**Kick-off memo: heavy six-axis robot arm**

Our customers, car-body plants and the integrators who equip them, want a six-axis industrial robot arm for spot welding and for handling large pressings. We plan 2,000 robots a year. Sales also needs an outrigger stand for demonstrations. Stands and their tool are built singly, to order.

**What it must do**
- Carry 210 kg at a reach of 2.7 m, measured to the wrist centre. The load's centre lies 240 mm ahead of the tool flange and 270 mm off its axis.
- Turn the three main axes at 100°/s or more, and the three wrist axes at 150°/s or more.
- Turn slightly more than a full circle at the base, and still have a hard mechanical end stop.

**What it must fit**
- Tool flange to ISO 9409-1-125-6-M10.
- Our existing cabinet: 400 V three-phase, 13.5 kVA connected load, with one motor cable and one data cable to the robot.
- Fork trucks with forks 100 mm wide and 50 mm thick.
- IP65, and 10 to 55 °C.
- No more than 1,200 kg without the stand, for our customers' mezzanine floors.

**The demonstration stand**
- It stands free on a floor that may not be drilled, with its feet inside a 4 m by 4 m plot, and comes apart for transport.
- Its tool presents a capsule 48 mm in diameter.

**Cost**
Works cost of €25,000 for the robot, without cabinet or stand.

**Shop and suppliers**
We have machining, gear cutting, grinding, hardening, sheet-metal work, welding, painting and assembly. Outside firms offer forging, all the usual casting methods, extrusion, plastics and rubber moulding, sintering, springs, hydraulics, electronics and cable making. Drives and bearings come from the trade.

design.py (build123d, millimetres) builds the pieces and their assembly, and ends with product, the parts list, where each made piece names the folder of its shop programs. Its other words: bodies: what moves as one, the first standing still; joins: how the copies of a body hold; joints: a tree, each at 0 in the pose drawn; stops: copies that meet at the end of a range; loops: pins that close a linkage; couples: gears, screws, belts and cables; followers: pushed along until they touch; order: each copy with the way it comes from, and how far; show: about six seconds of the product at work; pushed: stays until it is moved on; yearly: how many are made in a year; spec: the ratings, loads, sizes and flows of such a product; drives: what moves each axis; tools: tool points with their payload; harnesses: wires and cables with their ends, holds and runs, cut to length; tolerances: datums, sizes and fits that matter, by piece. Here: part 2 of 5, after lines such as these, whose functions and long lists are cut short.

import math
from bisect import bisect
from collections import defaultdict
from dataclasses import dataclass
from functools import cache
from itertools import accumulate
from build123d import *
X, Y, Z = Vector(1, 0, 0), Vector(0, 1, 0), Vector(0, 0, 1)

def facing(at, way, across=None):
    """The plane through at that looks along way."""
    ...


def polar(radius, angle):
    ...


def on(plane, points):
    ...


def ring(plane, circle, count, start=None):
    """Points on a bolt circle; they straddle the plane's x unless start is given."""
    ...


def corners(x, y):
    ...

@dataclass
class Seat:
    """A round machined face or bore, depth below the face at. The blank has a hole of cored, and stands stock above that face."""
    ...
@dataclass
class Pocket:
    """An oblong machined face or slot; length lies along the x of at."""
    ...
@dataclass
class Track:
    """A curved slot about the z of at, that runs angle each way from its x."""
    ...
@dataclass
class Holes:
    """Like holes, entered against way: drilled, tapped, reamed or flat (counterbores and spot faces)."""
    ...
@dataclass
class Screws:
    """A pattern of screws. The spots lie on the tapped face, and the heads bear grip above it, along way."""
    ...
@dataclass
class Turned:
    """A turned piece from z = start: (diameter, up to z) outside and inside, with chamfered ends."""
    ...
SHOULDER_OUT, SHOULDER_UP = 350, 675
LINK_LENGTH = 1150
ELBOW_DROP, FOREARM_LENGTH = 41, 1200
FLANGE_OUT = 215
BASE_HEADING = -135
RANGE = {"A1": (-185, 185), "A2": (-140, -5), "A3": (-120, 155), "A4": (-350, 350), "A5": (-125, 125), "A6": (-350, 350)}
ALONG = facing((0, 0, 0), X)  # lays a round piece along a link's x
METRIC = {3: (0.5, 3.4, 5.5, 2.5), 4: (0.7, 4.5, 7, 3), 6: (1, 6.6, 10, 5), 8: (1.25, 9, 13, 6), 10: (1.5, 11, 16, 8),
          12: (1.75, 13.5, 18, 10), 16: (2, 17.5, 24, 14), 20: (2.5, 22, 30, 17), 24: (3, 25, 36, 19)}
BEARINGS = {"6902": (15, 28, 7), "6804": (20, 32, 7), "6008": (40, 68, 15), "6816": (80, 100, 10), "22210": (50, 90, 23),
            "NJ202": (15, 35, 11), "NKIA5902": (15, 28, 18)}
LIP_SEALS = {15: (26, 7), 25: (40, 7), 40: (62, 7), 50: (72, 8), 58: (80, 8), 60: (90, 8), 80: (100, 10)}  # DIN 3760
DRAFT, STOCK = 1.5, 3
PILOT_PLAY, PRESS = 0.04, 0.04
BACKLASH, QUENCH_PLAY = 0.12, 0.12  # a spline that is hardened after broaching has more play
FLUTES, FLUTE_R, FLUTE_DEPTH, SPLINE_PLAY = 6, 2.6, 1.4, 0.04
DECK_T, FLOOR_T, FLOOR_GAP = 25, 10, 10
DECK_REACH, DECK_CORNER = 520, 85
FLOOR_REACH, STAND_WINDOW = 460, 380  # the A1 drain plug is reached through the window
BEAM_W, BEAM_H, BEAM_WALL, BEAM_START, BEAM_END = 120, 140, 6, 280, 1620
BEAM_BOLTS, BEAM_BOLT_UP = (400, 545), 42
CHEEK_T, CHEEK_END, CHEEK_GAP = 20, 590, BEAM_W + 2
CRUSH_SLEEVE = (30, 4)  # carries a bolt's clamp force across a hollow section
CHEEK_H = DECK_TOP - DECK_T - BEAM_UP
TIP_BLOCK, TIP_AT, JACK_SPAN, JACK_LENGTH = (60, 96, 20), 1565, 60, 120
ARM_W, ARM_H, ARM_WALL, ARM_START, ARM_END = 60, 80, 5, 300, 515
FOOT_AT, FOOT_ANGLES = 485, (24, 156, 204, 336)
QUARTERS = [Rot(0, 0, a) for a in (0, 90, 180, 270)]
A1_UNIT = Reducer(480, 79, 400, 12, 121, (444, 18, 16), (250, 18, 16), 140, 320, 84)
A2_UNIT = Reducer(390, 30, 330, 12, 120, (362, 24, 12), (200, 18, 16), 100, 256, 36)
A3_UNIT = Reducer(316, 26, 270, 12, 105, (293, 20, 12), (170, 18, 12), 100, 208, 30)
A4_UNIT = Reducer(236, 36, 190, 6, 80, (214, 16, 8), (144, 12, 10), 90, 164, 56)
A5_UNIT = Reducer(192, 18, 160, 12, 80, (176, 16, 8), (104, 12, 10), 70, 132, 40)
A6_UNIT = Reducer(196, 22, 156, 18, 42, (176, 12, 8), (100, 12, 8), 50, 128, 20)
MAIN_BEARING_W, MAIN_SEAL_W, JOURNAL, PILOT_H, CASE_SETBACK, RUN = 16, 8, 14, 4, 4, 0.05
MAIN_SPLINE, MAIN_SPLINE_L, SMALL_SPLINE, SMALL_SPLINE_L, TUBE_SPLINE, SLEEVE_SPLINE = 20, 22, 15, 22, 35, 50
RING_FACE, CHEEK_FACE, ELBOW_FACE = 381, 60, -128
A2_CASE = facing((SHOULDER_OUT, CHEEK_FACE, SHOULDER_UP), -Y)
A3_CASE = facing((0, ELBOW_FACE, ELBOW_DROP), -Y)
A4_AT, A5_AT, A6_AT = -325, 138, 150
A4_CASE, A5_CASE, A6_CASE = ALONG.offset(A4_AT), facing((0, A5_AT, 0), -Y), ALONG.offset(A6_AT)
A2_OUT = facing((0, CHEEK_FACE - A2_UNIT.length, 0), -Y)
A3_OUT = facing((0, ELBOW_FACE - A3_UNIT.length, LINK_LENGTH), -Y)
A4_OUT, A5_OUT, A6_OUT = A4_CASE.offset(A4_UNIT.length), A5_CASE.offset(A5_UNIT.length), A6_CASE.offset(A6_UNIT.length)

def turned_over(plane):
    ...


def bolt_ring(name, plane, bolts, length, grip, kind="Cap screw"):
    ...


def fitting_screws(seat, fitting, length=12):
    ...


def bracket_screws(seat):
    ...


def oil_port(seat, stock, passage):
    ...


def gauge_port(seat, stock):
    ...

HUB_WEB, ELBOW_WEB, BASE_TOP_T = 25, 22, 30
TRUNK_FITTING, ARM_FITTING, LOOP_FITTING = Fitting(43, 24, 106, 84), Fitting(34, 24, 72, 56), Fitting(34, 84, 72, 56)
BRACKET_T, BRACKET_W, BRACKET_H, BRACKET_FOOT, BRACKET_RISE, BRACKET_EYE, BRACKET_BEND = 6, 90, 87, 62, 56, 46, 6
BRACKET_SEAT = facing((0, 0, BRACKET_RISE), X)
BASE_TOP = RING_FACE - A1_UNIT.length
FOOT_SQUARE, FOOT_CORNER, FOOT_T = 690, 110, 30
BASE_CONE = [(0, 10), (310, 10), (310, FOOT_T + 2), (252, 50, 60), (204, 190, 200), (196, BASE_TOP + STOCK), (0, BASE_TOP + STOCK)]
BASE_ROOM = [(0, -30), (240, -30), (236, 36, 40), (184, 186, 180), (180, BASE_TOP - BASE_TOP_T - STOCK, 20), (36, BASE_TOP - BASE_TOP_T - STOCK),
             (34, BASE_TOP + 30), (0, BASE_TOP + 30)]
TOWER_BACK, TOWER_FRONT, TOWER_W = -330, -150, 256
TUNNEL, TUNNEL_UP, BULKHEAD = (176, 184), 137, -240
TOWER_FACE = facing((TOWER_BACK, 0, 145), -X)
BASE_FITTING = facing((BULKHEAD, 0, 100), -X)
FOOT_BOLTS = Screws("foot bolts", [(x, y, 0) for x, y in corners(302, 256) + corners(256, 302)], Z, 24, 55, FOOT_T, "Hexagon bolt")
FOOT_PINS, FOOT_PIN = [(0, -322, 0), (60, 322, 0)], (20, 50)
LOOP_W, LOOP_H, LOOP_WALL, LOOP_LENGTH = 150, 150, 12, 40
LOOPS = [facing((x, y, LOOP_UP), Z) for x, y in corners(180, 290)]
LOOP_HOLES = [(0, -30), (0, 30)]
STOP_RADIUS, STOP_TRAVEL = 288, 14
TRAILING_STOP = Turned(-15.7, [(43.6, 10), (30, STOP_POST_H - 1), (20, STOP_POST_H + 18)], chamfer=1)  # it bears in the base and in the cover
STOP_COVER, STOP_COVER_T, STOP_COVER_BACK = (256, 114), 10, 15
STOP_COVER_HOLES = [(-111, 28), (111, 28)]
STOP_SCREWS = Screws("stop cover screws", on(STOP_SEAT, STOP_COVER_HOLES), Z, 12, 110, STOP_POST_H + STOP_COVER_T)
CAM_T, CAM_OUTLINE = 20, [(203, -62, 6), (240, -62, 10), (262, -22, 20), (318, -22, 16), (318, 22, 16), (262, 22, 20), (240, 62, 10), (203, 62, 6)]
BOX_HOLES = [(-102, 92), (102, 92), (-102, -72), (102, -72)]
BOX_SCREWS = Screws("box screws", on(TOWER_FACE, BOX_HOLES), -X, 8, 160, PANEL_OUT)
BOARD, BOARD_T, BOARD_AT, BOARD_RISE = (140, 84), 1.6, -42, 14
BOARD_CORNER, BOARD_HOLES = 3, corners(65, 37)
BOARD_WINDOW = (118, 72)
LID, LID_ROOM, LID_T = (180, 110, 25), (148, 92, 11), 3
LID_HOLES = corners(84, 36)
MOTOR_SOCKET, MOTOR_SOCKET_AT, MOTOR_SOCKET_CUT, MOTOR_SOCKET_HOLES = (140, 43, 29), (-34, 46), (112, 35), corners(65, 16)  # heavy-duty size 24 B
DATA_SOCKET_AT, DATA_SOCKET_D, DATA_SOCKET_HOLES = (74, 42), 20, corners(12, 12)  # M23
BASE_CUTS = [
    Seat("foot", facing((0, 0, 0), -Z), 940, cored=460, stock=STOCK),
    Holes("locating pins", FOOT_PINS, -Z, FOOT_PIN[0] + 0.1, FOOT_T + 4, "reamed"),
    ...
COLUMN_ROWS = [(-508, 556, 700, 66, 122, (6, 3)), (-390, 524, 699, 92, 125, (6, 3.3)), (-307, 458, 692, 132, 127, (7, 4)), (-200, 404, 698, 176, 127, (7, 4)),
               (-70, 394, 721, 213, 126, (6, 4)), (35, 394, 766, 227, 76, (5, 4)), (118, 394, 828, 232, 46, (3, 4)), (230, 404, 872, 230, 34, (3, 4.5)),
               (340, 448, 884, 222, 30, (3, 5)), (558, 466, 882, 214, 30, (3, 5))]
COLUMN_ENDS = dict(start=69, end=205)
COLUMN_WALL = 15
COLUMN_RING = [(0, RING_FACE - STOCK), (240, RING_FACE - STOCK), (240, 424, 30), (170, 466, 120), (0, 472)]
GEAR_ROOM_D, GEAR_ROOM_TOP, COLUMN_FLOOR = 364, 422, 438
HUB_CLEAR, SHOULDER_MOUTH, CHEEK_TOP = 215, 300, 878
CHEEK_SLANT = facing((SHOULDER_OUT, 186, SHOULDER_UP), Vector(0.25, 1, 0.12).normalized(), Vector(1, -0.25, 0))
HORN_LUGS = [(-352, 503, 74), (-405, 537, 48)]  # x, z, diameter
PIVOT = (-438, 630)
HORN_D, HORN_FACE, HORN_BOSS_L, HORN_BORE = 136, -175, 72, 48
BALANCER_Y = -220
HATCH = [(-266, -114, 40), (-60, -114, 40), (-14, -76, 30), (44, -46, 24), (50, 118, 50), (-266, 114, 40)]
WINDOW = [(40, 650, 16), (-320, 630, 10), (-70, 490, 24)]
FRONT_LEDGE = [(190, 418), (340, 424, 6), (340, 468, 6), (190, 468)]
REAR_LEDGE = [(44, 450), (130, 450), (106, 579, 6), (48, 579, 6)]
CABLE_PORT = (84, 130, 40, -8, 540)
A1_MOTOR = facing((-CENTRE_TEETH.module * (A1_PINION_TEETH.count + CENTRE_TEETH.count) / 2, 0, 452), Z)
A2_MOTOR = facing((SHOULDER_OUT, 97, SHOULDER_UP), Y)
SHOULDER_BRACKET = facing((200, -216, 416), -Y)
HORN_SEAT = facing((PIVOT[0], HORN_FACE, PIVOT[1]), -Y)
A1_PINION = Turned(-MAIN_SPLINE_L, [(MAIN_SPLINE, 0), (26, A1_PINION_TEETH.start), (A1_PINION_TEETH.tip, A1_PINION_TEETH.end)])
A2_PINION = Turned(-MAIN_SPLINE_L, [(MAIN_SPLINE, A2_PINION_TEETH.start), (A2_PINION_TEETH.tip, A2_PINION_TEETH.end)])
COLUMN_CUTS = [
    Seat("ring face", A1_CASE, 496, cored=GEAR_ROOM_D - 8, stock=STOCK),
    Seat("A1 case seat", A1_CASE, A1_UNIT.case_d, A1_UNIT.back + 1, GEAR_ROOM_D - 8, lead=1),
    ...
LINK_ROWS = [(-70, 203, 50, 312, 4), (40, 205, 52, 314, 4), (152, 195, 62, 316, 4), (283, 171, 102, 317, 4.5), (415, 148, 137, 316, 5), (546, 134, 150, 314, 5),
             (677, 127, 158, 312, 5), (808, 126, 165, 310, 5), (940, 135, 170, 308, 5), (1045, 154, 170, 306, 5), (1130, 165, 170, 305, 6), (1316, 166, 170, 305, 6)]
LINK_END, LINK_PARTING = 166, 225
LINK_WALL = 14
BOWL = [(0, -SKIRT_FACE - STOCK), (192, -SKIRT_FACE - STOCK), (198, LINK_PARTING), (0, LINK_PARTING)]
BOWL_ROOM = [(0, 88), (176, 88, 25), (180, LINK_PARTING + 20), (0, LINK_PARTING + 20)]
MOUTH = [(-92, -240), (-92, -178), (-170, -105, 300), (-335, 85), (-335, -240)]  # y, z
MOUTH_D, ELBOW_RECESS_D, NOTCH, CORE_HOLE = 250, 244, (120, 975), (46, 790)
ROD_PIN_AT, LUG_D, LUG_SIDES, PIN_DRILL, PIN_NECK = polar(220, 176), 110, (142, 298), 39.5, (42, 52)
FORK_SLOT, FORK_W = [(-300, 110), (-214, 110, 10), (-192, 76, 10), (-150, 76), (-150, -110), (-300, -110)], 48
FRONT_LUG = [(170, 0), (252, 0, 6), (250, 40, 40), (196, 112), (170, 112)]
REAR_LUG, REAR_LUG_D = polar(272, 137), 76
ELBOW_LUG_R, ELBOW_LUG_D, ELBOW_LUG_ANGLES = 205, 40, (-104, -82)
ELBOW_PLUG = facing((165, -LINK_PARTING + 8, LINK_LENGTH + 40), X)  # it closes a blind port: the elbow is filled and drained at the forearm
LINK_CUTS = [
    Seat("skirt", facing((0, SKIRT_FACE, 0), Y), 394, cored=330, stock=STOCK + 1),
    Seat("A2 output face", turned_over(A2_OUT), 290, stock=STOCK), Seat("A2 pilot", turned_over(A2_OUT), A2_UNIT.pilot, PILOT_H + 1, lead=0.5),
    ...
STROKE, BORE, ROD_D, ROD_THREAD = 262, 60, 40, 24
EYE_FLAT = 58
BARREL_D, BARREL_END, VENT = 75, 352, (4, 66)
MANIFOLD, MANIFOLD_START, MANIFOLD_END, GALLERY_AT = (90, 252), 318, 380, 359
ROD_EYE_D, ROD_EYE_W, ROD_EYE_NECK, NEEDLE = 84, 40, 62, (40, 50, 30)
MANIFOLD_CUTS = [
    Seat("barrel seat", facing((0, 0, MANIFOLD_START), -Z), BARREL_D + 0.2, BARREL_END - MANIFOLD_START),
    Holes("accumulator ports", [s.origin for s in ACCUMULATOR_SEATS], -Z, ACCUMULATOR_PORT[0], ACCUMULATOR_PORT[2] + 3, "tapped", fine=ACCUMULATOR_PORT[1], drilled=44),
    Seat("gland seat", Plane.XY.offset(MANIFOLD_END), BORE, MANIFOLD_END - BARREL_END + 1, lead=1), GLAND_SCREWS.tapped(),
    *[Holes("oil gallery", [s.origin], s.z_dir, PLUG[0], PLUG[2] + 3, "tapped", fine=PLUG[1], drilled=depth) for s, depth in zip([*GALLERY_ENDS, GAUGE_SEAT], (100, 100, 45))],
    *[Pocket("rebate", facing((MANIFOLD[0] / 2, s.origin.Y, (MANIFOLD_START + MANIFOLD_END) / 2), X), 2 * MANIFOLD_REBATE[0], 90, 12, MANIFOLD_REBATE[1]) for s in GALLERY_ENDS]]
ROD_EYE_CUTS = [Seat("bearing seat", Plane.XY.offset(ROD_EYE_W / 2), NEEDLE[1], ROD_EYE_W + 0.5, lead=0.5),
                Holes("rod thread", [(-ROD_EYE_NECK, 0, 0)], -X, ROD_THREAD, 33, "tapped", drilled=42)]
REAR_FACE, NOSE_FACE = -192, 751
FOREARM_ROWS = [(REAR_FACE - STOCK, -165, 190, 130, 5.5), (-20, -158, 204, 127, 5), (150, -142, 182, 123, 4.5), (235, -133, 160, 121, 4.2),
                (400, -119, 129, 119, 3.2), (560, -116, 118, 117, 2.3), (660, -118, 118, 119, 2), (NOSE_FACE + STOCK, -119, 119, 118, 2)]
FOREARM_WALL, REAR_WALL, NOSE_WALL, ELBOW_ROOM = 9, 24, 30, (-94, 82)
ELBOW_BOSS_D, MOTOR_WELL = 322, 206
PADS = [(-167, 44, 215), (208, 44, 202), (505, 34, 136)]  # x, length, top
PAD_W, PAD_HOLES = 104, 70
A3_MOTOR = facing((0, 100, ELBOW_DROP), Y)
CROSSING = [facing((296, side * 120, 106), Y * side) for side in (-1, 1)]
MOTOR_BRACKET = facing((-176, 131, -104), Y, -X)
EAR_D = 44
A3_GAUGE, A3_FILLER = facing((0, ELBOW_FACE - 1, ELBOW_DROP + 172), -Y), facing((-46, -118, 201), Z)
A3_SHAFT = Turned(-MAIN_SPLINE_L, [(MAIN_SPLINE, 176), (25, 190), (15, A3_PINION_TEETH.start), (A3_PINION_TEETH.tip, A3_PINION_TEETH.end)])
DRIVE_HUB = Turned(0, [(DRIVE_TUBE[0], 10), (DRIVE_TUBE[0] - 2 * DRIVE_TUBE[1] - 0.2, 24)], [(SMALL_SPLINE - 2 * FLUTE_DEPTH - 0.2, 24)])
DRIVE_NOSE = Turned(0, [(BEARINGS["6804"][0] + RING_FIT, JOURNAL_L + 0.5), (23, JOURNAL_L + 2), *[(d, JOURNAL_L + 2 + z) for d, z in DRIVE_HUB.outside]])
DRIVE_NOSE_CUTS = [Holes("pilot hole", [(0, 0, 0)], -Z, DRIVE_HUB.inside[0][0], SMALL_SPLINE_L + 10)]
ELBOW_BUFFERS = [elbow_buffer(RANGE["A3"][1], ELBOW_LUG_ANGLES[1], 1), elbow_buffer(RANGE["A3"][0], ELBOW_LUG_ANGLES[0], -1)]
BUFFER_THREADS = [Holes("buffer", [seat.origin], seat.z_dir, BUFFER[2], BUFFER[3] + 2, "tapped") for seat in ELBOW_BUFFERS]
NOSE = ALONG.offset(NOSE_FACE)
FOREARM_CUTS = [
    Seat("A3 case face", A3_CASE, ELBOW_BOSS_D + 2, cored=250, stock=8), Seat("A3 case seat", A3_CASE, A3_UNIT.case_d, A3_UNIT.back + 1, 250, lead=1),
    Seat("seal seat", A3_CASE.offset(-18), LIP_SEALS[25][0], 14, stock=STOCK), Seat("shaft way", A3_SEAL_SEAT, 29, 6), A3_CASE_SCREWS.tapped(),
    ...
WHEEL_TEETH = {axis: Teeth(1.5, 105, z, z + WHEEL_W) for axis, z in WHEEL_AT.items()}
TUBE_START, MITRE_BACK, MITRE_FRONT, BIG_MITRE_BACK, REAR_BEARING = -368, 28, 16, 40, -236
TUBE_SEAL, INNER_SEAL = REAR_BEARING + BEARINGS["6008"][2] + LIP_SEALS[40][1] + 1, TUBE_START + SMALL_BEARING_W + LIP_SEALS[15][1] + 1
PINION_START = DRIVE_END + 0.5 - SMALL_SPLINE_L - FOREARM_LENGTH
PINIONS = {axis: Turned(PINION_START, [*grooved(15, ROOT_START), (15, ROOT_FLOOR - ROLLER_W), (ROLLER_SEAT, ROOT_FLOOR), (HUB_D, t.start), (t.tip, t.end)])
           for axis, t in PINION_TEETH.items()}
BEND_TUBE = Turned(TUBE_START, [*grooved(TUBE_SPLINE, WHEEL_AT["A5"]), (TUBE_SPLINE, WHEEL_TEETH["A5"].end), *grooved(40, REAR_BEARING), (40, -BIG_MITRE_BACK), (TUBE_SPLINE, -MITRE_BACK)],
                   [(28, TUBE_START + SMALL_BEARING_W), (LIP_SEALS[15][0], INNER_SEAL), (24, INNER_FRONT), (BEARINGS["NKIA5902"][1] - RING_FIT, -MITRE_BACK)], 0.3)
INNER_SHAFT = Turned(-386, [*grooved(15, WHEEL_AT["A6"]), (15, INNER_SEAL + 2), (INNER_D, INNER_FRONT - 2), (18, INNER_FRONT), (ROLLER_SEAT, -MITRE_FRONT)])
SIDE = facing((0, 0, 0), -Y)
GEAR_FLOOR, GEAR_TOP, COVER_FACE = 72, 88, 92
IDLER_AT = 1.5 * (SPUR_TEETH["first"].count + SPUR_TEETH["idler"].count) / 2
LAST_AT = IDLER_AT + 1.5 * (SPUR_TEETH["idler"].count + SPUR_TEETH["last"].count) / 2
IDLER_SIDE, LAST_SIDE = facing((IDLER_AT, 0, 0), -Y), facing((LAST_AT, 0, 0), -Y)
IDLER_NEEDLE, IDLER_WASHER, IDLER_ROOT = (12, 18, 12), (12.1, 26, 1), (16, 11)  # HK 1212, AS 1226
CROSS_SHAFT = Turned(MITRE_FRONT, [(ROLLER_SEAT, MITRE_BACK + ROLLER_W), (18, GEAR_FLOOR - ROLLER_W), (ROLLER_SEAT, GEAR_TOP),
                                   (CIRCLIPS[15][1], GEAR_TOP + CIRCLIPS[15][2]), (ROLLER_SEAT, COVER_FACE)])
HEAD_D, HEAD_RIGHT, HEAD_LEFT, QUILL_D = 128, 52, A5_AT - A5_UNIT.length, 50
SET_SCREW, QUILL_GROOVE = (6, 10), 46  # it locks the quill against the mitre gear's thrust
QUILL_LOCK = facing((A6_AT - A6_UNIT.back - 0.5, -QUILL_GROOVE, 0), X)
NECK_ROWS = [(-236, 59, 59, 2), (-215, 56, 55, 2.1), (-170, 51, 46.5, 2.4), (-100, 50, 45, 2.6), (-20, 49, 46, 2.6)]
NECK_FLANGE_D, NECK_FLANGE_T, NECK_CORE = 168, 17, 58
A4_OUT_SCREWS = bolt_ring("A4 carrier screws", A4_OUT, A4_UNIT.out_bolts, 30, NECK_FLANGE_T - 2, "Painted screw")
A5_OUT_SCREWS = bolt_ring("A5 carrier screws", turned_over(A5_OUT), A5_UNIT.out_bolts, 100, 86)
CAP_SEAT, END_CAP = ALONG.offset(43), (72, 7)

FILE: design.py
BODY_CUTS = [
    Seat("A4 output face", turned_over(A4_OUT), NECK_FLANGE_D + 10, cored=NECK_CORE - 4, stock=STOCK + 3),
    Seat("A4 pilot", turned_over(A4_OUT), A4_UNIT.pilot, PILOT_H + 1, NECK_CORE - 4, lead=0.5),
    Seat("rear bearing seat", facing((-240, 0, 0), -X), 68, 240 + REAR_BEARING + 15, NECK_CORE - 4, lead=0.5),
    Seat("seal seat", facing((TUBE_SEAL - LIP_SEALS[40][1] - 1, 0, 0), -X), LIP_SEALS[40][0], LIP_SEALS[40][1] + 1, NECK_CORE - 4, lead=0.5),
    Holes("A4 carrier screws", A4_OUT_SCREWS.spots, -X, METRIC[10][1], NECK_FLANGE_T + 2),
    Seat("front face", CAP_SEAT.offset(16), 140, 0, NECK_CORE - 4, 7), Seat("cap seat", CAP_SEAT.offset(16), END_CAP[0], 16, NECK_CORE - 4, lead=0.5),
    Seat("front bearing seat", CAP_SEAT, 68, 43 + BIG_MITRE_BACK + 15, NECK_CORE - 4, lead=0.5),
    Seat("A5 output face", turned_over(A5_OUT), HEAD_D + 10, stock=STOCK), Seat("A5 pilot", turned_over(A5_OUT), A5_UNIT.pilot, 40, lead=0.5), A5_OUT_SCREWS.tapped(),
    Seat("hub face", SIDE.offset(HEAD_RIGHT), HEAD_D + 10, stock=STOCK), Seat("hub seat", SIDE.offset(HEAD_RIGHT), QUILL_D, 34, lead=0.5),
    bolt_ring("hub screws", SIDE.offset(HEAD_RIGHT), (64, 4, 6), 25, 13).tapped()]

DRUM_D, FORK_RIGHT, FORK_LEFT, DRUM_FACE = 236, 55, 61, A5_AT - A5_UNIT.flange_t
ARM_SEAL = (80, 94, 4)  # shaft, seat, width: it keeps water off the bearing in the right arm
ARM_SEAL_AT = turned_over(SIDE.offset(FORK_RIGHT + 0.5 + ARM_SEAL[2]))  # its lip faces the water
SWING_NOSE = [(0, 50), (62, 50), (80, 108, 30), (98, 132, 10), (98, A6_AT + STOCK), (0, A6_AT + STOCK)]
BRIDGE_R = 32
OVAL = [(-113, 0), (-96, 50), (-20, 74), (60, 67), (124, 46), (136, 0)]  # its upper half
OVAL_HOLES = [(x, side * z) for x, z in ((-92, 36), (-20, 63.5), (56, 56.5), (116, 35)) for side in (1, -1)]
OVAL_RIM, OVAL_H, OVAL_ROOM = 9, 20, (0.76, 12)
OVAL_SCREWS = Screws("oval cover screws", [(x, y, 0) for x, y in OVAL_HOLES], Z, 6, 20, 8)
IDLER_BOSS = [(0, 11), (4.5, 11), (5, -2), (10.5, -2), (11, OVAL_ROOM[1], 2), (14, OVAL_ROOM[1]), (14, 14), (0, 14)]  # cored, round the idler pin's end
OVAL_CUTS = [Pocket("joint face", facing((11, 0, 0), -Z), 280, 180, 32, stock=STOCK), Holes("idler pin", [(IDLER_AT, 0, 0)], -Z, IDLER_NEEDLE[0], OVAL_ROOM[1], "reamed"),
             OVAL_SCREWS.sunk(13, 12), OVAL_SCREWS.clear()]
DOME = [(0, 61), (82, 61, 18), (DRUM_D / 2 - 1, 22, 16), (DRUM_D / 2, -2)]
DOME_ROOM = [(100, -2), (97, 27, 6), (74, 55, 12), (0, 55)]
DOME_SCREWS = bolt_ring("dome screws", Plane.XY, (217, 8, 6), 20, 10)
DOME_CUTS = [Seat("joint face", facing((0, 0, 0), -Z), DRUM_D + 14, cored=190, stock=STOCK), DOME_SCREWS.sunk(30, 11), DOME_SCREWS.clear()]
DRUM_SEAT = facing((0, DRUM_FACE, 0), Y)
A5_CASE_SCREWS = bolt_ring("A5 case screws", DRUM_SEAT, A5_UNIT.case_bolts, 35, A5_UNIT.flange_t)
A6_CASE_SCREWS = bolt_ring("A6 case screws", A6_CASE, A6_UNIT.case_bolts, 35, A6_UNIT.flange_t)
DRUM_PLUGS = [facing((0, 82, side * 114), Z * side) for side in (1, -1)]
A5_GAUGE, A6_GAUGE = facing((10, -74, 71), Z), facing((112, 54, 54), Z)
SWING_CUTS = [
    Seat("drum face", DRUM_SEAT, DRUM_D + 10, cored=146, stock=STOCK + 1), Seat("A5 case seat", DRUM_SEAT, A5_UNIT.case_d, DRUM_FACE - FORK_LEFT + 0.5, 146, lead=1),
    A5_CASE_SCREWS.tapped(), bolt_ring("dome screws", DRUM_SEAT, (217, 8, 6), 20, 10).tapped(),
    Pocket("cover face", facing((7, -COVER_FACE, 0), -Y), 262, 170, 32, stock=7, holed=True),
    Seat("bearing seat", SIDE.offset(COVER_FACE), BEARINGS["6816"][1], COVER_FACE - 60, 80, lead=1), Seat("seal seat", SIDE.offset(60), ARM_SEAL[1], 6, 80, lead=0.3),
    Seat("idler room", IDLER_SIDE.offset(COVER_FACE), 48, COVER_FACE - GEAR_FLOOR), Seat("gear room", LAST_SIDE.offset(COVER_FACE), 55, COVER_FACE - 69),
    Seat("quill seat", LAST_SIDE.offset(69), QUILL_D, 58, lead=0.5), Holes("idler pin", [IDLER_SIDE.offset(GEAR_FLOOR).origin], -Y, *IDLER_ROOT, "reamed"),
    Holes("oval cover screws", on(SIDE.offset(COVER_FACE), OVAL_HOLES), -Y, 6, 14, "tapped"),
    Seat("nose face", A6_CASE, 206, 0, 144, STOCK), Seat("A6 case seat", A6_CASE, A6_UNIT.case_d, A6_UNIT.back + 0.5, 40, lead=1),
    Seat("mitre room", A6_CASE.offset(-A6_UNIT.back - 0.5), 51, 26), A6_CASE_SCREWS.tapped(),
    Holes("quill lock", [QUILL_LOCK.origin], X, *SET_SCREW, "tapped"), Holes("oil ways", [(0, DRUM_FACE, side * 99) for side in (1, -1)], Y, 6, DRUM_FACE - DRUM_PLUGS[0].origin.Y),
    *[cut for seat in DRUM_PLUGS for cut in oil_port(seat, 5, 22)], *gauge_port(A5_GAUGE, 6), *gauge_port(A6_GAUGE, 30)]

# tool flange: ISO 9409-1-125-6-M10
FLANGE_BACK = A6_AT + A6_UNIT.length
TOOL_FLANGE = Turned(184, [(196, 207), (160 - PILOT_PLAY, FLANGE_OUT)], [(160, FLANGE_BACK), (A6_UNIT.pilot, 207), (80, FLANGE_OUT)], 1)
FLANGE_FACE = Plane.XY.offset(FLANGE_OUT)
A6_OUT_SCREWS = bolt_ring("A6 carrier screws", Plane.XY.offset(FLANGE_BACK), A6_UNIT.out_bolts, 25, 13)
PLATE_D, PLATE_T, PLATE_HOLE, PRONG_W, PRONG_SPAN, PRONG_END = 204, 12, 30, 30, 62, 150
TOOL_SCREWS = Screws("tool screws", ring(FLANGE_FACE, 125, 6), Z, 10, 25, PLATE_T, "Plated screw")
TOOL_PIN, TOOL_PIN_AT = (10, 20), (62.5, 0)
FLANGE_CUTS = [A6_OUT_SCREWS.sunk(10, 14), A6_OUT_SCREWS.clear(), TOOL_SCREWS.tapped(26), Holes("pin hole", on(FLANGE_FACE, [TOOL_PIN_AT]), Z, TOOL_PIN[0], 10, "reamed")]
SLEEVE_D, SLEEVE_WALL, SLEEVE_L, SLEEVE_OUT = 70, 10, 156, 136
CAPSULE_SCREW = (6, 12)  # flush outside, it presses the 48 mm capsule against the far wall
CAPSULE_SCREW_SEATS = [facing((0, SLEEVE_D / 2, side * 20), Y) for side in (-1, 1)]


# ---------------------------------------------------------------- lofted bodies

def section(x, y0, y1, z0, z1, n, mid, slope):
    """The outline across X at x: y0 to y1 wide at height mid, z0 to z1 high.
    n: 2 an ellipse, 3 full, 6 nearly square; (above, below) if they differ. Both halves lean in from mid by slope, the draft."""
    y, half, edges = (y0 + y1) / 2, (y1 - y0) / 2, []
    for high, power in zip((z1 - mid, z0 - mid), n if isinstance(n, tuple) else (n, n)):
        lean = min(slope * abs(high), 0.6 * half)
        turns = [k * math.pi / 400 for k in range(401)]
        rise = [abs(math.sin(t)) ** (2 / power) if 0 < k < 400 else 0 for k, t in enumerate(turns)]
        fine = [Vector(x, y + (half - lean * r) * math.copysign(abs(math.cos(t)) ** (2 / power), math.cos(t)), mid + high * r) for t, r in zip(turns, rise)]
        run = [0, *accumulate((b - a).length for a, b in zip(fine, fine[1:]))]
        spots = [(bisect(run, s := run[-1] * k / 12) - 1, s) for k in range(1, 12)]
        points = [fine[0], *(fine[i] + (fine[i + 1] - fine[i]) * ((s - run[i]) / (run[i + 1] - run[i])) for i, s in spots), fine[-1]]
        ways = [way.normalized() * (run[-1] / 12) for way in (Vector(0, -lean, high), -Y, Vector(0, -lean, -high))]
        edges += [Edge.make_spline(points[6 * k:6 * k + 7], ways[k:k + 2], parameters=list(range(7)), scale=False) for k in (0, 1)]
    return Wire(edges)


def rounded(s, depth):
    """Rows that close the end s over depth, as a barrel about z that narrows at its tip."""
    x, y0, y1, z0, z1, n, mid = s
    y, out = (y0 + y1) / 2, []
    for f in (0.12, 0.2, 0.3, 0.4, 0.5, 0.6, 0.7, 0.8, 0.87, 0.93, 0.97, 0.99, 1):
        fz = 1 - (1 - f) ** 4 * 1.3
        out.append((x + depth * (1 - math.sqrt(1 - f * f)), y + (y0 - y) * f, y + (y1 - y) * f, mid + (z0 - mid) * fz, mid + (z1 - mid) * fz, n, mid))
    return out


def even(rows):
    """Rows at even steps, on curves that pass through the given ones and never overshoot them."""
    flat = [(*r[:5], *(r[5] if isinstance(r[5], tuple) else (r[5], r[5])), r[6]) for r in rows]
    steps = [math.hypot(b[0] - a[0], max(abs(v - u) for u, v in zip(a[1:5], b[1:5]))) for a, b in zip(flat, flat[1:])]
    rates = [[(v - u) / h for u, v in zip(a, b)] for a, b, h in zip(flat, flat[1:], steps)]
    slopes = [rates[0], *([2 * p * q / (p + q) if p * q > 0 else 0 for p, q in zip(a, b)] for a, b in zip(rates, rates[1:])), rates[-1]]
    out, count = [], min(max(round(sum(steps) / 15), 20), 40)
    for i in range(count):
        s, k = i * sum(steps) / (count - 1), 0
        while k < len(steps) - 1 and s > steps[k]:
            s, k = s - steps[k], k + 1
        t, h = s / steps[k], steps[k]
        r = [(1 + 2 * t) * (1 - t) ** 2 * a + t * (1 - t) ** 2 * h * p + t * t * (3 - 2 * t) * b + t * t * (t - 1) * h * q for a, b, p, q in zip(flat[k], flat[k + 1], slopes[k], slopes[k + 1])]
        out.append((*r[:5], (r[5], r[6]), r[7]))
    return out


def laid(rows, wall, start, end, past):
    if wall:
        slope = lambda k, i: (rows[min(k + 1, len(rows) - 1)][i] - rows[max(k - 1, 0)][i]) / (rows[min(k + 1, len(rows) - 1)][0] - rows[max(k - 1, 0)][0])
        rows = [(r[0], *(r[i] + wall * math.hypot(1, slope(k, i)) * (1 if i % 2 else -1) for i in range(1, 5)), *r[5:]) for k, r in enumerate(rows)]
    for way, depth in ((1, start), (-1, end)):
        first, rest = (rows[0], rows[1:]) if way > 0 else (rows[-1], rows[-2::-1])
        first = (first[0] + way * (wall if depth else -past * bool(wall)), *first[1:])
        rows = ((rounded(first, way * (depth - wall)) if depth else [first]) + rest)[::way]
    return even(rows)


def body(rows, wall=0.0, start=None, end=None, past=1.0, at=Plane.XY):
    """A smooth solid along X through rows (x, y0, y1, z0, z1, n, mid). start and end round that end off over a depth.
    With wall it is the room inside, which runs past an open end."""
    rows = laid(rows, wall, start, end, past)
    near = [(rows[max(k - 1, 0)], rows[min(k + 1, len(rows) - 1)]) for k in range(len(rows))]
    steep = [min(math.hypot(1, max(abs(b[1] - a[1]), abs(b[2] - a[2])) / (b[0] - a[0])), 4) for a, b in near]
    return Solid.make_loft([at * section(*r, math.tan(math.radians(DRAFT)) * s) for r, s in zip(rows, steep)])


# ---------------------------------------------------------------- sketches and features

def outline(points, at=Plane.XY):
    """A face through points (x, y), or (x, y, radius) at a rounded corner."""
    face = Face(Wire.make_polygon([p[:2] for p in points]))
    for x, y, radius in (p for p in points if len(p) > 2):
        face = face.fillet_2d(radius, [face.vertices().sort_by_distance((x, y, 0))[0]])
    return at * (face if face.normal_at().Z > 0 else -face)


def oblong(length, width, radius, x=0, y=0):
    return [(x + u, y + v, radius) for u, v in corners(length / 2, width / 2)]


def curved_slot(radius, angle, width):
    inner, outer = ([polar(radius + side * width / 2, a) for a in (-angle, 0, angle)] for side in (-1, 1))
    tips = [Vector(polar(radius, side * angle)) + Vector(polar(width / 2, side * (angle + 90))) for side in (-1, 1)]
    return Face(Wire([Edge.make_three_point_arc(*arc) for arc in (outer, (outer[2], tips[1], inner[2]), inner[::-1], (inner[0], tips[0], outer[0]))]))


def revolved(points, at=Plane.XY):
    """A round body about the z of at, from its half section (radius, z)."""
    return at * Solid.revolve(outline(points, Plane.XZ), 360, Axis.Z)


def boss(at, d, up, down=0):
    """A round boss with draft both ways from at."""
    lean = math.tan(math.radians(DRAFT))
    return revolved([(0, -down), *([(d / 2 - down * lean, -down)] if down else []), (d / 2, 0), (d / 2 - up * lean, up), (0, up)], at)


def well(at, d, depth):
    """A round cast recess that widens from its floor at."""
    return revolved([(0, 0), (d / 2, 0, 4), (d / 2 + depth * math.tan(math.radians(DRAFT)), depth), (0, depth)], at)


def drafted(points, at, up, down=0):
    """A pad of that outline with draft both ways from at."""
    face = outline(points, at)
    pad = Solid.extrude_taper(face, at.z_dir * up, DRAFT)
    return pad.fuse(Solid.extrude_taper(-face, at.z_dir * -down, DRAFT)) if down else pad


def prism(points, at, length):
    return Solid.extrude(outline(points, at), at.z_dir * length)


def flank(start, steps, chamfer):
    """Points (radius, z) along stepped diameters, chamfered at both ends."""
    points, z = [], start
    for d, to in steps:
        points, z = [*points, (d / 2, z), (d / 2, to)], to
    (r0, z0), (r1, z1) = points[0], points[-1]
    return [(r0 - chamfer, z0), (r0, z0 + abs(chamfer)), *points[1:-1], (r1, z1 - abs(chamfer)), (r1 - chamfer, z1)]


def half_section(sizes):
    inside = flank(sizes.start, sizes.inside, -sizes.chamfer) if sizes.inside else [(0, sizes.start), (0, sizes.end)]
    return outline(flank(sizes.start, sizes.outside, sizes.chamfer) + inside[::-1], Plane.XZ)


def removed(cut):
    """The solids that a machined feature takes away."""
    top = cut.stock + 0.5
    if isinstance(cut, Pocket):
        return [prism(oblong(cut.length, cut.width, cut.radius), cut.at.offset(-cut.depth), cut.depth + top)]
    if isinstance(cut, Track):
        return [Solid.extrude(cut.at.offset(-cut.depth) * curved_slot(cut.radius, cut.angle, cut.width), cut.at.z_dir * (cut.depth + top))]
    r = cut.d / 2
    if isinstance(cut, Seat):
        mouth = [(r, -cut.lead), (r + cut.lead, 0), (r + cut.lead, top)] if cut.lead else [(r, top)]
        return [revolved([(0, -cut.depth), (r, -cut.depth), *mouth, (0, top)], cut.at)]
    d, depth = cut.drill
    step = [(d / 2, -cut.depth), (r, -cut.depth)] if d < cut.d else []
    hole = revolved([(0, -depth - cut.point), (d / 2, -depth), *step, (r, top), (0, top)])
    return [facing(p, cut.way, Y if abs(cut.way.Y) < 0.9 else X) * hole for p in cut.spots]


def machine(cuts):
    """Cuts faces, seats and holes from the part being built."""
    for cut in cuts:
        add(removed(cut), mode=Mode.SUBTRACT, clean=False)


def tooth_angle(module, count, shift, radius):
    """Half the angle that an involute tooth of 20 degrees takes up at that radius."""
    pitch, pressure = module * count / 2, math.radians(20)
    involute = lambda r: math.tan(a := math.acos(min(1, pitch * math.cos(pressure) / r))) - a
    thick = module * (math.pi / 2 + 2 * shift * math.tan(pressure)) - BACKLASH
    return math.degrees(thick / (2 * pitch) + involute(pitch) - involute(radius))


def toothed(teeth):
    """The outline of a spur gear at its first face, with a tooth on +x."""
    tip = teeth.tip / 2 + 0.05
    root = teeth.tip / 2 - 2.25 * teeth.module
    foot = max(root + 0.1, teeth.module * teeth.count / 2 * math.cos(math.radians(20)))
    step, edges = 360 / teeth.count, []
    side = [(r, tooth_angle(teeth.module, teeth.count, teeth.shift, r)) for r in (root, foot, 0.55 * foot + 0.45 * tip, tip)]
    for k in range(teeth.count):
        up, down = ([polar(r, k * step + way * a) for r, a in side] for way in (-1, 1))
        edges += [Edge.make_line(*up[:2]), Edge.make_three_point_arc(*up[1:]), Edge.make_line(up[3], down[3]), Edge.make_three_point_arc(*down[:0:-1]),
                  Edge.make_line(down[1], down[0]), Edge.make_line(down[0], polar(root, (k + 1) * step - side[0][1]))]
    return Plane.XY.offset(teeth.start) * Face(Wire(edges))


def tooth_gaps(teeth):
    """What the hob takes from a blank."""
    rim = Wire.make_circle(teeth.tip / 2 + 1, Plane.XY.offset(teeth.start))
    return Solid.extrude(Face(rim, [toothed(teeth).outer_wire()]), Z * (teeth.end - teeth.start))


def meshing(angle, count, mate, toward):
    """The angle of the gear of mate teeth that lies toward that side of a gear which stands at angle."""
    return toward + 180 + (180 - (angle - toward) * count) / mate


def flute_circle(d):
    return d + 2 * (FLUTE_R - FLUTE_DEPTH)


def flutes(d, start, end, play=0):
    return [Solid.make_cylinder(FLUTE_R - play / 2, end - start, Plane(p)) for p in ring(Plane.XY.offset(start), flute_circle(d), FLUTES)]


def spline_bore(d, start, end, play=SPLINE_PLAY):
    return Solid.make_cylinder((d + play) / 2, end - start, Plane.XY.offset(start)).cut(*flutes(d, start, end, play))


def oval(scale_by=1.0, z=0.0):
    """The outline of the swing frame's thin arm and its cover."""
    middle = (OVAL[0][0] + OVAL[-1][0]) / 2
    inset = OVAL[2][1] * (1 - scale_by)
    along = 1 - inset / (OVAL[-1][0] - middle)
    points = [(middle + (x - middle) * along, y * scale_by, z) for x, y in OVAL + [(x, -y) for x, y in OVAL[-2:0:-1]]]
    return Wire([Edge.make_spline(points, periodic=True)])


# ---------------------------------------------------------------- castings: outer body, and the hollows that cores leave

@cache
def base_body():
    tower = oblong(TOWER_FRONT - TOWER_BACK + 10, TOWER_W + 12, 20, (TOWER_FRONT + TOWER_BACK - 10) / 2)
    with BuildPart() as base:
        add(drafted(oblong(FOOT_SQUARE, FOOT_SQUARE, FOOT_CORNER), Plane.XY.offset(-STOCK), FOOT_T + STOCK))
        fillet(base.edges().group_by(Axis.Z)[-1], 6)
        revolve(outline(BASE_CONE, Plane.XZ), Axis.Z)
        add(drafted(tower, Plane.XY.offset(10), BASE_TOP + STOCK - 10).split(TOWER_FACE, Keep.BOTTOM))
        add([drafted(oblong(LOOP_LENGTH + 12, 96, 10), seat.offset(-24), 24 + STOCK) for seat in LOOPS])
    return base.part


@cache
def base_hollows():
    bulkhead = prism(oblong(TUNNEL[0] + 30, TUNNEL[1] + 30, 30), facing((BULKHEAD + 24, 0, TUNNEL_UP), -X), 60)
    tunnel = prism(oblong(*TUNNEL, 24), facing((BULKHEAD, 0, TUNNEL_UP), -X), 130)
    return [revolved(BASE_ROOM).cut(bulkhead).fuse(tunnel, boss(BASE_FITTING.offset(-56), 62, 60))]


def column_rows():
    return [(x, low, high, -left, right, n, 0) for x, low, high, left, right, n in COLUMN_ROWS]


def hub_recess(grown, face):
    """The room that the link arm's hub turns in, to the right of that face of the cheek."""
    at = facing((0, face, 0), -Y)
    front = [(FRONT_LEDGE[1][0] - grown, 400), (600, 400), (600, 920), (210 - grown, 920), (210 - grown, SHOULDER_UP), (FRONT_LEDGE[1][0] - grown, SHOULDER_UP)]
    return prism(front, at, face + 80).fuse(Solid.make_cylinder(HUB_CLEAR + grown, face + 80, facing((SHOULDER_OUT, face, SHOULDER_UP + 8), -Y)))


@cache
def column_body():
    with BuildPart() as column:
        add(body(column_rows(), at=Plane.XZ, **COLUMN_ENDS))
        split(bisect_by=CHEEK_SLANT, keep=Keep.BOTTOM)
        split(bisect_by=Plane.XY.offset(CHEEK_TOP), keep=Keep.BOTTOM)
        add([boss(facing((x, 0, z), -Y), d, 90, 50) for x, z, d in HORN_LUGS])
        revolve(outline(COLUMN_RING, Plane.XZ), Axis.Z)
        add(boss(facing((PIVOT[0], -60, PIVOT[1]), -Y), HORN_D - 8, -HORN_FACE + STOCK - 60))
        add(drafted(FRONT_LEDGE, Plane.XZ, 46, 70))
        add(drafted(REAR_LEDGE, Plane.XZ.offset(20), 110))
        add(drafted(oblong(66, 60, 10, -36), SHOULDER_BRACKET.offset(-110), 110))
    return column.part


@cache
def column_hollows():
    motor_pad = prism(oblong(232, 440, 10, -12), A1_MOTOR.offset(-60), 60 + STOCK)
    with BuildPart() as room:
        add(body(column_rows(), COLUMN_WALL, at=Plane.XZ, **COLUMN_ENDS))
        split(bisect_by=Plane.XY.offset(COLUMN_FLOOR + 6))
        add(boss(turned_over(HORN_SEAT), 98, HORN_BOSS_L), mode=Mode.SUBTRACT)
        add(boss(HORN_SEAT.offset(-100), 46, 140))
        split(bisect_by=CHEEK_SLANT.offset(-COLUMN_WALL), keep=Keep.BOTTOM)
        add(hub_recess(COLUMN_WALL, A2_MOTOR.origin.Y + STOCK), mode=Mode.SUBTRACT)
        add(prism(HATCH, Plane.XY.offset(COLUMN_FLOOR), 380))
        add(motor_pad, mode=Mode.SUBTRACT)
        add(boss(A2_MOTOR.offset(STOCK + 1), SHOULDER_MOUTH + 4, 170))
        add(drafted([(x, -z, r) for x, z, r in WINDOW], facing((0, 80, 0), Y), 180))
        add(prism(oblong(*CABLE_PORT), Plane.XZ.offset(30), 110))
        add(revolved([(0, 335), (GEAR_ROOM_D / 2, 341), (GEAR_ROOM_D / 2, GEAR_ROOM_TOP - 2, 4), (35, GEAR_ROOM_TOP - 2), (35, 450), (0, 450)]))
    return [room.part, hub_recess(0, CHEEK_FACE - STOCK).fuse(well(A2_CASE.offset(-A2_UNIT.back - 2), A2_UNIT.case_d - 12, 30))]


LINK_PLANE = Plane(origin=(0, 0, 0), x_dir=Z, z_dir=-Y)


def link_rows():
    return [(z, -half, half, inner, outer, n, LINK_PARTING) for z, half, inner, outer, n in LINK_ROWS]


def on_parting(x, z):
    return facing((x, -LINK_PARTING, z), Y, -X)


def rod_lug():
    return boss(on_parting(*ROD_PIN_AT), LUG_D, LINK_PARTING - LUG_SIDES[0], LUG_SIDES[1] + STOCK - LINK_PARTING)


@cache
def link_body():
    lean = 2 * math.tan(math.radians(DRAFT))
    with BuildPart() as link:
        add(body(link_rows(), end=LINK_END, at=LINK_PLANE))
        add(revolved(BOWL, facing((0, 0, 0), -Y, -Z)))
        add(rod_lug())
        add(boss(on_parting(*REAR_LUG), REAR_LUG_D + 120 * lean, LINK_PARTING - 82, 14))
        add(drafted([(x, -z, *r) for x, z, *r in FRONT_LUG], facing((0, -48, 0), Y), 56))
        add(revolved([(0, -14), (22, -14), (10, 0), (0, 0)], ELBOW_PLUG))
        for x, z in (polar(ELBOW_LUG_R, a) for a in ELBOW_LUG_ANGLES):
            add(boss(facing((x, -180, LINK_LENGTH + z), Y), ELBOW_LUG_D + 14 * lean, 44))
        add(well(turned_over(A2_OUT).offset(STOCK), A2_UNIT.case_d + 10, 90), mode=Mode.SUBTRACT)
        add(well(turned_over(A3_OUT).offset(STOCK), A3_UNIT.case_d + 10, 80), mode=Mode.SUBTRACT)
        add(well(A3_OUT.offset(ELBOW_WEB + STOCK), ELBOW_RECESS_D, 70), mode=Mode.SUBTRACT)
    return link.part


@cache
def link_hollows():
    width, start = NOTCH
    with BuildPart() as room:
        add(body(link_rows()[:-1], LINK_WALL, past=-20, at=LINK_PLANE))
        add(Solid.make_cylinder(188, 90, SIDE), mode=Mode.SUBTRACT)
        add(Solid.make_cylinder(158, 400, facing((0, 0, LINK_LENGTH), -Y, Z)), mode=Mode.SUBTRACT)
        add(revolved(BOWL_ROOM, facing((0, 0, 0), -Y, -Z)))
        add(prism(MOUTH, Plane.YZ.offset(-230), 460))
        add(boss(SIDE.offset(LINK_PARTING), MOUTH_D + 4, 108))
        add(rod_lug(), mode=Mode.SUBTRACT)
        add(prism(FORK_SLOT, SIDE.offset(-BALANCER_Y - FORK_W / 2), FORK_W))
        add(drafted(oblong(width, 62, 24, 0, start + 31), SIDE.offset(246), 90))
        add(boss(on_parting(0, CORE_HOLE[1]), CORE_HOLE[0] + 3, 95))
    return [room.part]


def forearm_rows():
    return [(x, low, high, -half, half, n, 0) for x, low, high, half, n in FOREARM_ROWS]


@cache
def forearm_body():
    lug = [(p.X, p.Z) for seat, side in zip(ELBOW_BUFFERS, (1, -1)) for p in on(seat, [(0, -36 * side), (0, 24 * side)][::side])]
    with BuildPart() as forearm:
        add(body(forearm_rows(), at=Plane.XZ))
        add(boss(facing((0, -60, ELBOW_DROP), -Y), ELBOW_BOSS_D, -ELBOW_FACE + 6 - 60))
        add(drafted(oblong(EAR_D, 90, EAR_D / 2 - 1, 0, -28), A3_GAUGE.offset(-24), 24 + STOCK))
        add(boss(A3_FILLER.offset(-26), 24, 26))
        for x, length, top in PADS:
            add(Solid.extrude_taper(outline(oblong(length + 12, PAD_W + 12, 12, x), Plane.XY.offset(top - 34)), Z * 34, 10))
        for seat in CROSSING:
            add(drafted(oblong(102, 62, 28), seat.offset(-50), 50))
        add(drafted(oblong(64, 64, 10, -40), MOTOR_BRACKET.offset(-30), 30))
        add(prism(lug, SIDE.offset(100), 67))
        add(well(A3_CASE.offset(-16), A3_UNIT.case_d - 12, 40), mode=Mode.SUBTRACT)
        add(drafted(oblong(MOTOR_WELL + 4, MOTOR_WELL + 4, 32), turned_over(A3_MOTOR.offset(50)), 50 - STOCK), mode=Mode.SUBTRACT)
    return forearm.part


@cache
def forearm_hollows():
    with BuildPart() as room:
        add(body(forearm_rows(), FOREARM_WALL, at=Plane.XZ))
        add(prism(corners(300, 300), ALONG.offset(REAR_FACE + REAR_WALL), NOSE_FACE - NOSE_WALL - REAR_FACE - REAR_WALL), mode=Mode.INTERSECT)
        add(prism([(-200, -135), (120, -135), (236, -10), (236, 250), (-200, 250)], SIDE.offset(-ELBOW_ROOM[0]), 60), mode=Mode.SUBTRACT)
        add(prism(oblong(MOTOR_WELL + 24, MOTOR_WELL + 24, 40), facing((0, ELBOW_ROOM[1], ELBOW_DROP), Y), 60), mode=Mode.SUBTRACT)
        for seat in CROSSING:
            add(prism(oblong(104, 64, 28), seat.offset(-20), 30), mode=Mode.SUBTRACT)
        add(prism(oblong(110, 112, 10, -26), MOTOR_BRACKET.offset(-20), 30), mode=Mode.SUBTRACT)
        add(revolved([(0, -50), (60, -50), (60, 70), (0, 72)], NOSE))
        add([boss(A3_MOTOR.offset(-40), 120, 100), *[boss(seat.offset(-44), 48, 70) for seat in CROSSING]])
    return [room.part]


@cache
def wrist_body_body():
    back = A4_OUT.origin.X
    with BuildPart() as wrist:
        add(body([(x, -high, high, -wide, wide, n, 0) for x, wide, high, n in NECK_ROWS], at=Plane.XZ))
        add(revolved([(0, back - STOCK), (NECK_FLANGE_D / 2, back - STOCK), (NECK_FLANGE_D / 2, back + NECK_FLANGE_T - 2), (0, back + NECK_FLANGE_T - 2)], ALONG))
        add(boss(SIDE, HEAD_D + 2, HEAD_RIGHT + STOCK, HEAD_LEFT + STOCK))
    return wrist.part


@cache
def wrist_body_hollows():
    return [revolved([(0, -291), (NECK_CORE / 2, -290), (NECK_CORE / 2, 105), (0, 106)], ALONG)]


@cache
def swing_body():
    with BuildPart() as swing:
        add(revolved([(0, FORK_LEFT - 2), (DRUM_D / 2, FORK_LEFT - 2, 12), (DRUM_D / 2, DRUM_FACE + STOCK), (0, DRUM_FACE + STOCK)], facing((0, 0, 0), Y, -X)))
        extrude(SIDE * Face(oval(z=FORK_RIGHT - 2)), COVER_FACE + STOCK - FORK_RIGHT + 2, dir=-Y)
        add(revolved(SWING_NOSE, ALONG))
    return swing.part


@cache
def swing_hollows():
    half = 180 - RANGE["A5"][1]
    tip = LAST_AT - BRIDGE_R / math.sin(math.radians(half))
    x, z = polar(160, half)
    gap = prism([(tip, 0, BRIDGE_R), (tip + x, z), (-135, z), (-135, -z), (tip + x, -z)], facing((0, FORK_LEFT, 0), -Y), FORK_LEFT + FORK_RIGHT)
    return [gap.fuse(revolved([(0, -161), (75, -159), (75, -FORK_LEFT), (42, -FORK_LEFT), (42, 125), (0, 126)], SIDE),
                     revolved([(0, -40), (21, -40), (21, -15), (74, -15), (74, 30), (0, 30)], A6_CASE), boss(LAST_SIDE.offset(16), 42, 110))]


def make_base():
    with BuildPart() as base:
        add(base_body())
        add(base_hollows(), mode=Mode.SUBTRACT)
        machine(BASE_CUTS)
    return base.part


def make_column():
    with BuildPart() as column:
        add(column_body())
        add(column_hollows(), mode=Mode.SUBTRACT)
        machine(COLUMN_CUTS)
    return column.part


def make_link_arm():
    with BuildPart() as link:
        add(link_body())
        add(link_hollows(), mode=Mode.SUBTRACT)
        machine(LINK_CUTS)
    return link.part


def make_forearm():
    with BuildPart() as forearm:
        add(forearm_body())
        add(forearm_hollows(), mode=Mode.SUBTRACT)
        machine([*FOREARM_CUTS, *BUFFER_THREADS])
    return forearm.part


def make_wrist_body():
    with BuildPart() as wrist:
        add(wrist_body_body())
        add(wrist_body_hollows(), mode=Mode.SUBTRACT)
        machine(BODY_CUTS)
    return wrist.part


def make_swing_frame():
    with BuildPart() as swing:
        add(swing_body())
        add(swing_hollows(), mode=Mode.SUBTRACT)
        machine(SWING_CUTS)
    return swing.part


def dome_casting():
    return revolved(DOME + DOME_ROOM)


def make_dome_cover():
    with BuildPart() as cover:
        add(dome_casting())
        machine(DOME_CUTS)
    return cover.part


def oval_casting():
    size, height = OVAL_ROOM
    with BuildPart() as cover:
        loft([Face(oval(1, -2)), Face(oval(0.99, OVAL_RIM)), Face(oval(0.9, OVAL_H - 4)), Face(oval(0.72, OVAL_H))], ruled=True)
        loft([Face(oval(size, -3)), Face(oval(size - 0.08, height))], mode=Mode.SUBTRACT)
        add(revolved(IDLER_BOSS, facing((IDLER_AT, 0, 0), Z)))
    return cover.part


def make_oval_cover():
    with BuildPart() as cover:
        add(oval_casting())
        machine(OVAL_CUTS)
    return cover.part


# ---------------------------------------------------------------- shafts, gears and other turned pieces

def splines(sizes):
    """Diameter, from and to of the fluted ends of a shaft; each runs out into the air at its from."""
    main = [(MAIN_SPLINE, -MAIN_SPLINE_L, 0)]
    table = [(A1_PINION, main), (A2_PINION, main), (A3_SHAFT, main),
             *[(pinion, [(SMALL_SPLINE, PINION_START, PINION_START + SMALL_SPLINE_L)]) for pinion in PINIONS.values()],
             (BEND_TUBE, [(TUBE_SPLINE, TUBE_START, WHEEL_TEETH["A5"].end), (TUBE_SPLINE, -MITRE_BACK, -BIG_MITRE_BACK)]),
             (INNER_SHAFT, [(SMALL_SPLINE, INNER_SHAFT.start, TUBE_START), (SMALL_SPLINE, -MITRE_FRONT, -MITRE_BACK)]),
             (CROSS_SHAFT, [(SMALL_SPLINE, MITRE_FRONT, MITRE_BACK), (SMALL_SPLINE, COVER_FACE, GEAR_FLOOR)])]
    return next(ends for shaft, ends in table if shaft is sizes)


def make_shaft(sizes, teeth=None):
    with BuildPart() as shaft:
        revolve(half_section(sizes), Axis.Z)
        for d, *span in splines(sizes):
            add(flutes(d, *sorted(span)), mode=Mode.SUBTRACT)
        if teeth:
            add(tooth_gaps(teeth), mode=Mode.SUBTRACT)
    return shaft.part


def make_gear(sizes, teeth, spline=None):
    with BuildPart() as gear:
        revolve(half_section(sizes), Axis.Z)
        add(tooth_gaps(teeth), mode=Mode.SUBTRACT)
        if spline:
            add(spline_bore(spline, sizes.start, sizes.end, QUENCH_PLAY), mode=Mode.SUBTRACT)
    return gear.part


def make_turned(sizes, cuts=()):
    with BuildPart() as piece:
        revolve(half_section(sizes), Axis.Z)
        machine(cuts)
    return piece.part


def make_drive_shaft_hub():
    with BuildPart() as hub:
        revolve(half_section(DRIVE_HUB), Axis.Z)
        add(spline_bore(SMALL_SPLINE, DRIVE_HUB.start, DRIVE_HUB.end), mode=Mode.SUBTRACT)
    return hub.part


def make_drive_shaft_nose():
    with BuildPart() as nose:
        revolve(half_section(DRIVE_NOSE), Axis.Z)
        machine(DRIVE_NOSE_CUTS)
        add(spline_bore(SMALL_SPLINE, 0, SMALL_SPLINE_L), mode=Mode.SUBTRACT)
    return nose.part


def make_tube(d, wall, start, end, cuts=()):
    with BuildPart() as tube:
        with BuildSketch(Plane.XY.offset(start)):
            Circle(d / 2)
            Circle(d / 2 - wall, mode=Mode.SUBTRACT)
        extrude(amount=end - start)
        machine(cuts)
    return tube.part


BARREL_CUTS = [Holes("vent", [(0, -BARREL_D / 2, VENT[1])], -Y, VENT[0], 10)]

REAR_EYE_CUTS = [Pocket("barrel face", facing((EYE_FLAT, 0, 0), X), 110, 110, 32, stock=13)]
SLEEVE_CUTS = [Holes("sleeve screws", [(SLEEVE_D / 2, 0, side * PRONG_SPAN / 2) for side in (-1, 1)], X, 6, SLEEVE_WALL + 3, "tapped"),
               Holes("capsule screws", [seat.origin for seat in CAPSULE_SCREW_SEATS], Y, CAPSULE_SCREW[0], SLEEVE_WALL + 3, "tapped")]


def make_manifold():
    with BuildPart() as manifold:
        with BuildSketch(Plane.XY.offset(MANIFOLD_START)):
            Rectangle(*MANIFOLD)
        extrude(amount=MANIFOLD_END - MANIFOLD_START)
        fillet(manifold.edges().filter_by(Axis.Y), 2)
        machine(MANIFOLD_CUTS)
    return manifold.part


def rod_eye_outline():
    with BuildSketch() as eye:
        Circle(ROD_EYE_D / 2)
        Rectangle(ROD_EYE_NECK, ROD_D + 4, align=(Align.MAX, Align.CENTER))
        fillet(eye.vertices().group_by(Axis.X)[1], 12)
    return eye.face()


def make_rod_eye():
    with BuildPart() as eye:
        extrude(rod_eye_outline(), ROD_EYE_W / 2, both=True)
        machine(ROD_EYE_CUTS)
    return eye.part


# ---------------------------------------------------------------- plate, sheet and sections

def flat(points, *holes):
    """A laser-cut blank: its outline, and (diameter, centres) for each kind of hole."""
    with BuildSketch() as blank:
        add(outline(points))
        for d, centres in holes:
            with Locations(*centres):
                Circle(d / 2, mode=Mode.SUBTRACT)
    return blank.face()


def make_plate(blank, thickness, cuts=()):
    with BuildPart() as plate:
        extrude(blank, thickness, dir=Z)
        machine(cuts)
    return plate.part


ON_DECK = Plane(Pos(0, 0, DECK_T) * Rot(0, 0, BASE_HEADING))
DECK_CUTS = [Holes("foot bolts", on(ON_DECK, FOOT_BOLTS.spots), Z, FOOT_BOLTS.m, DECK_T + 6, "tapped"), Holes("locating pins", on(ON_DECK, FOOT_PINS), Z, FOOT_PIN[0], DECK_T + 2, "reamed")]
JACKS = [(0, -JACK_SPAN / 2), (0, JACK_SPAN / 2)]
TIP_BLOCK_CUTS = [Holes("jack screws", on(Plane.XY.offset(TIP_BLOCK[2]), JACKS), Z, 16, TIP_BLOCK[2] + 4, "tapped")]
BEAM_CUTS = [Holes("cross bolts", [(x, BEAM_W / 2, BEAM_BOLT_UP - BEAM_H / 2) for x in BEAM_BOLTS], Y, CRUSH_SLEEVE[0], BEAM_W + 1),
             Holes("jack screws", [(TIP_AT, y, -BEAM_H / 2) for _, y in JACKS], -Z, 18, BEAM_WALL + 1)]
ARM_CUTS = [Holes("foot stud", [(FOOT_AT, 0, ARM_H / 2)], Z, METRIC[20][1], ARM_H + 1)]
LOOP_CUTS = [Holes("screws", [(0, y, -LOOP_H / 2) for _, y in LOOP_HOLES], -Z, METRIC[12][1], LOOP_WALL + 1),
             Holes("key ways", [(0, y, LOOP_H / 2) for _, y in LOOP_HOLES], Z, METRIC[12][2] + 2, LOOP_WALL + 1)]
CAM_HOLES = [polar(A1_UNIT.case_bolts[0] / 2, side * 180 / A1_UNIT.case_bolts[1]) for side in (-1, 1)]
PLATE_CUTS = [Holes("sleeve screws", [(SLEEVE_OUT, side * PRONG_SPAN / 2, PLATE_T) for side in (-1, 1)], Z, METRIC[6][1], PLATE_T + 1),
              Holes("pin hole", [(*TOOL_PIN_AT, PLATE_T)], Z, TOOL_PIN[0] + 0.05, PLATE_T + 1, "reamed")]


def octagon(reach):
    return [(*tuple((turn * Pos(reach, side * DECK_CORNER)).position)[:2], 5) for turn in QUARTERS for side in (-1, 1)]


def deck_blank():
    return flat(octagon(DECK_REACH), (STAND_WINDOW, [(0, 0)]))


def floor_blank():
    return flat(octagon(FLOOR_REACH), (STAND_WINDOW, [(0, 0)]))


def cheek_blank():
    return flat([(BEAM_START, 0), (CHEEK_END, 0, 4), (CHEEK_END, CHEEK_H + DECK_T, 12), (DECK_REACH + 1, CHEEK_H + DECK_T), (DECK_REACH + 1, CHEEK_H), (BEAM_START, CHEEK_H)], (METRIC[20][1], [(x, BEAM_BOLT_UP) for x in BEAM_BOLTS]))


def tip_block_blank():
    return flat(oblong(*TIP_BLOCK[:2], 4))


def cam_blank():
    return flat(CAM_OUTLINE, (METRIC[16][1], CAM_HOLES))


def stop_cover_blank():
    with BuildSketch() as blank:
        add(flat(oblong(*STOP_COVER, 10, 0, STOP_COVER_BACK), (METRIC[STOP_SCREWS.m][1], STOP_COVER_HOLES)))
        add(facing((0, -STOP_RADIUS, 0), Z, Y) * curved_slot(STOP_RADIUS, STOP_TRAVEL, TRAILING_STOP.outside[-1][0] + 1.2), mode=Mode.SUBTRACT)
    return blank.face()


def tool_plate_blank():
    with BuildSketch() as blank:
        Circle(PLATE_D / 2)
        with Locations(*[(PRONG_END / 2, side * PRONG_SPAN / 2) for side in (-1, 1)]):
            RectangleRounded(PRONG_END, PRONG_W, 5)
        Circle(PLATE_HOLE / 2, mode=Mode.SUBTRACT)
        with Locations(*[(p.X, p.Y) for p in TOOL_SCREWS.spots]):
            Circle(METRIC[TOOL_SCREWS.m][1] / 2, mode=Mode.SUBTRACT)
    return blank.face()


def make_box_tube(width, height, wall, start, end, cuts, mitred=False):
    with BuildPart() as tube:
        with BuildSketch(Plane.YZ.offset(start)):
            RectangleRounded(width, height, 1.5 * wall)
            RectangleRounded(width - 2 * wall, height - 2 * wall, wall / 2, mode=Mode.SUBTRACT)
        extrude(amount=end - start)
        if mitred:
            split(bisect_by=Plane((end, 0, -height / 2), z_dir=-X - Z))
        machine(cuts)
    return tube.part


def make_conduit_bracket():
    """An angle on z = 0 whose upright, with its outer face at x = 0, carries a conduit fitting."""
    t, top = BRACKET_T, BRACKET_H
    with BuildPart() as bracket:
        extrude(outline([(-BRACKET_FOOT, 0), (0, 0, BRACKET_BEND + t), (0, top), (-t, top), (-t, t, BRACKET_BEND), (-BRACKET_FOOT, t)], Plane.XZ), BRACKET_W / 2, both=True)
        with BuildSketch(BRACKET_SEAT):
            Circle(BRACKET_EYE / 2)
            with GridLocations(ARM_FITTING.span, 0, 2, 1):
                Circle(METRIC[6][1] / 2 - 0.8)
        extrude(amount=-t, mode=Mode.SUBTRACT)
        machine(BRACKET_CUTS)
    return bracket.part


BRACKET_CUTS = [bracket_screws(Plane.XY).clear(), fitting_screws(BRACKET_SEAT, ARM_FITTING).tapped(BRACKET_T + 2)]
BOX_WINDOWS = [oblong(*BOARD_WINDOW, 10, 0, BOARD_AT), oblong(*MOTOR_SOCKET_CUT, 2, *MOTOR_SOCKET_AT)]
BOX_ROUNDS = [(METRIC[BOX_SCREWS.m][1], BOX_HOLES), (DATA_SOCKET_D + 0.5, [DATA_SOCKET_AT])]


def panel_spots(centre, holes):
    return [(centre[0] + x, centre[1] + y, 0) for x, y in holes]


BOARD_SCREWS = Screws("board screws", panel_spots((0, BOARD_AT), BOARD_HOLES), Z, 3, 20, BOARD_RISE + BOARD_T)
LID_SCREWS = Screws("lid screws", panel_spots((0, BOARD_AT), LID_HOLES), Z, 4, 30, LID[2])
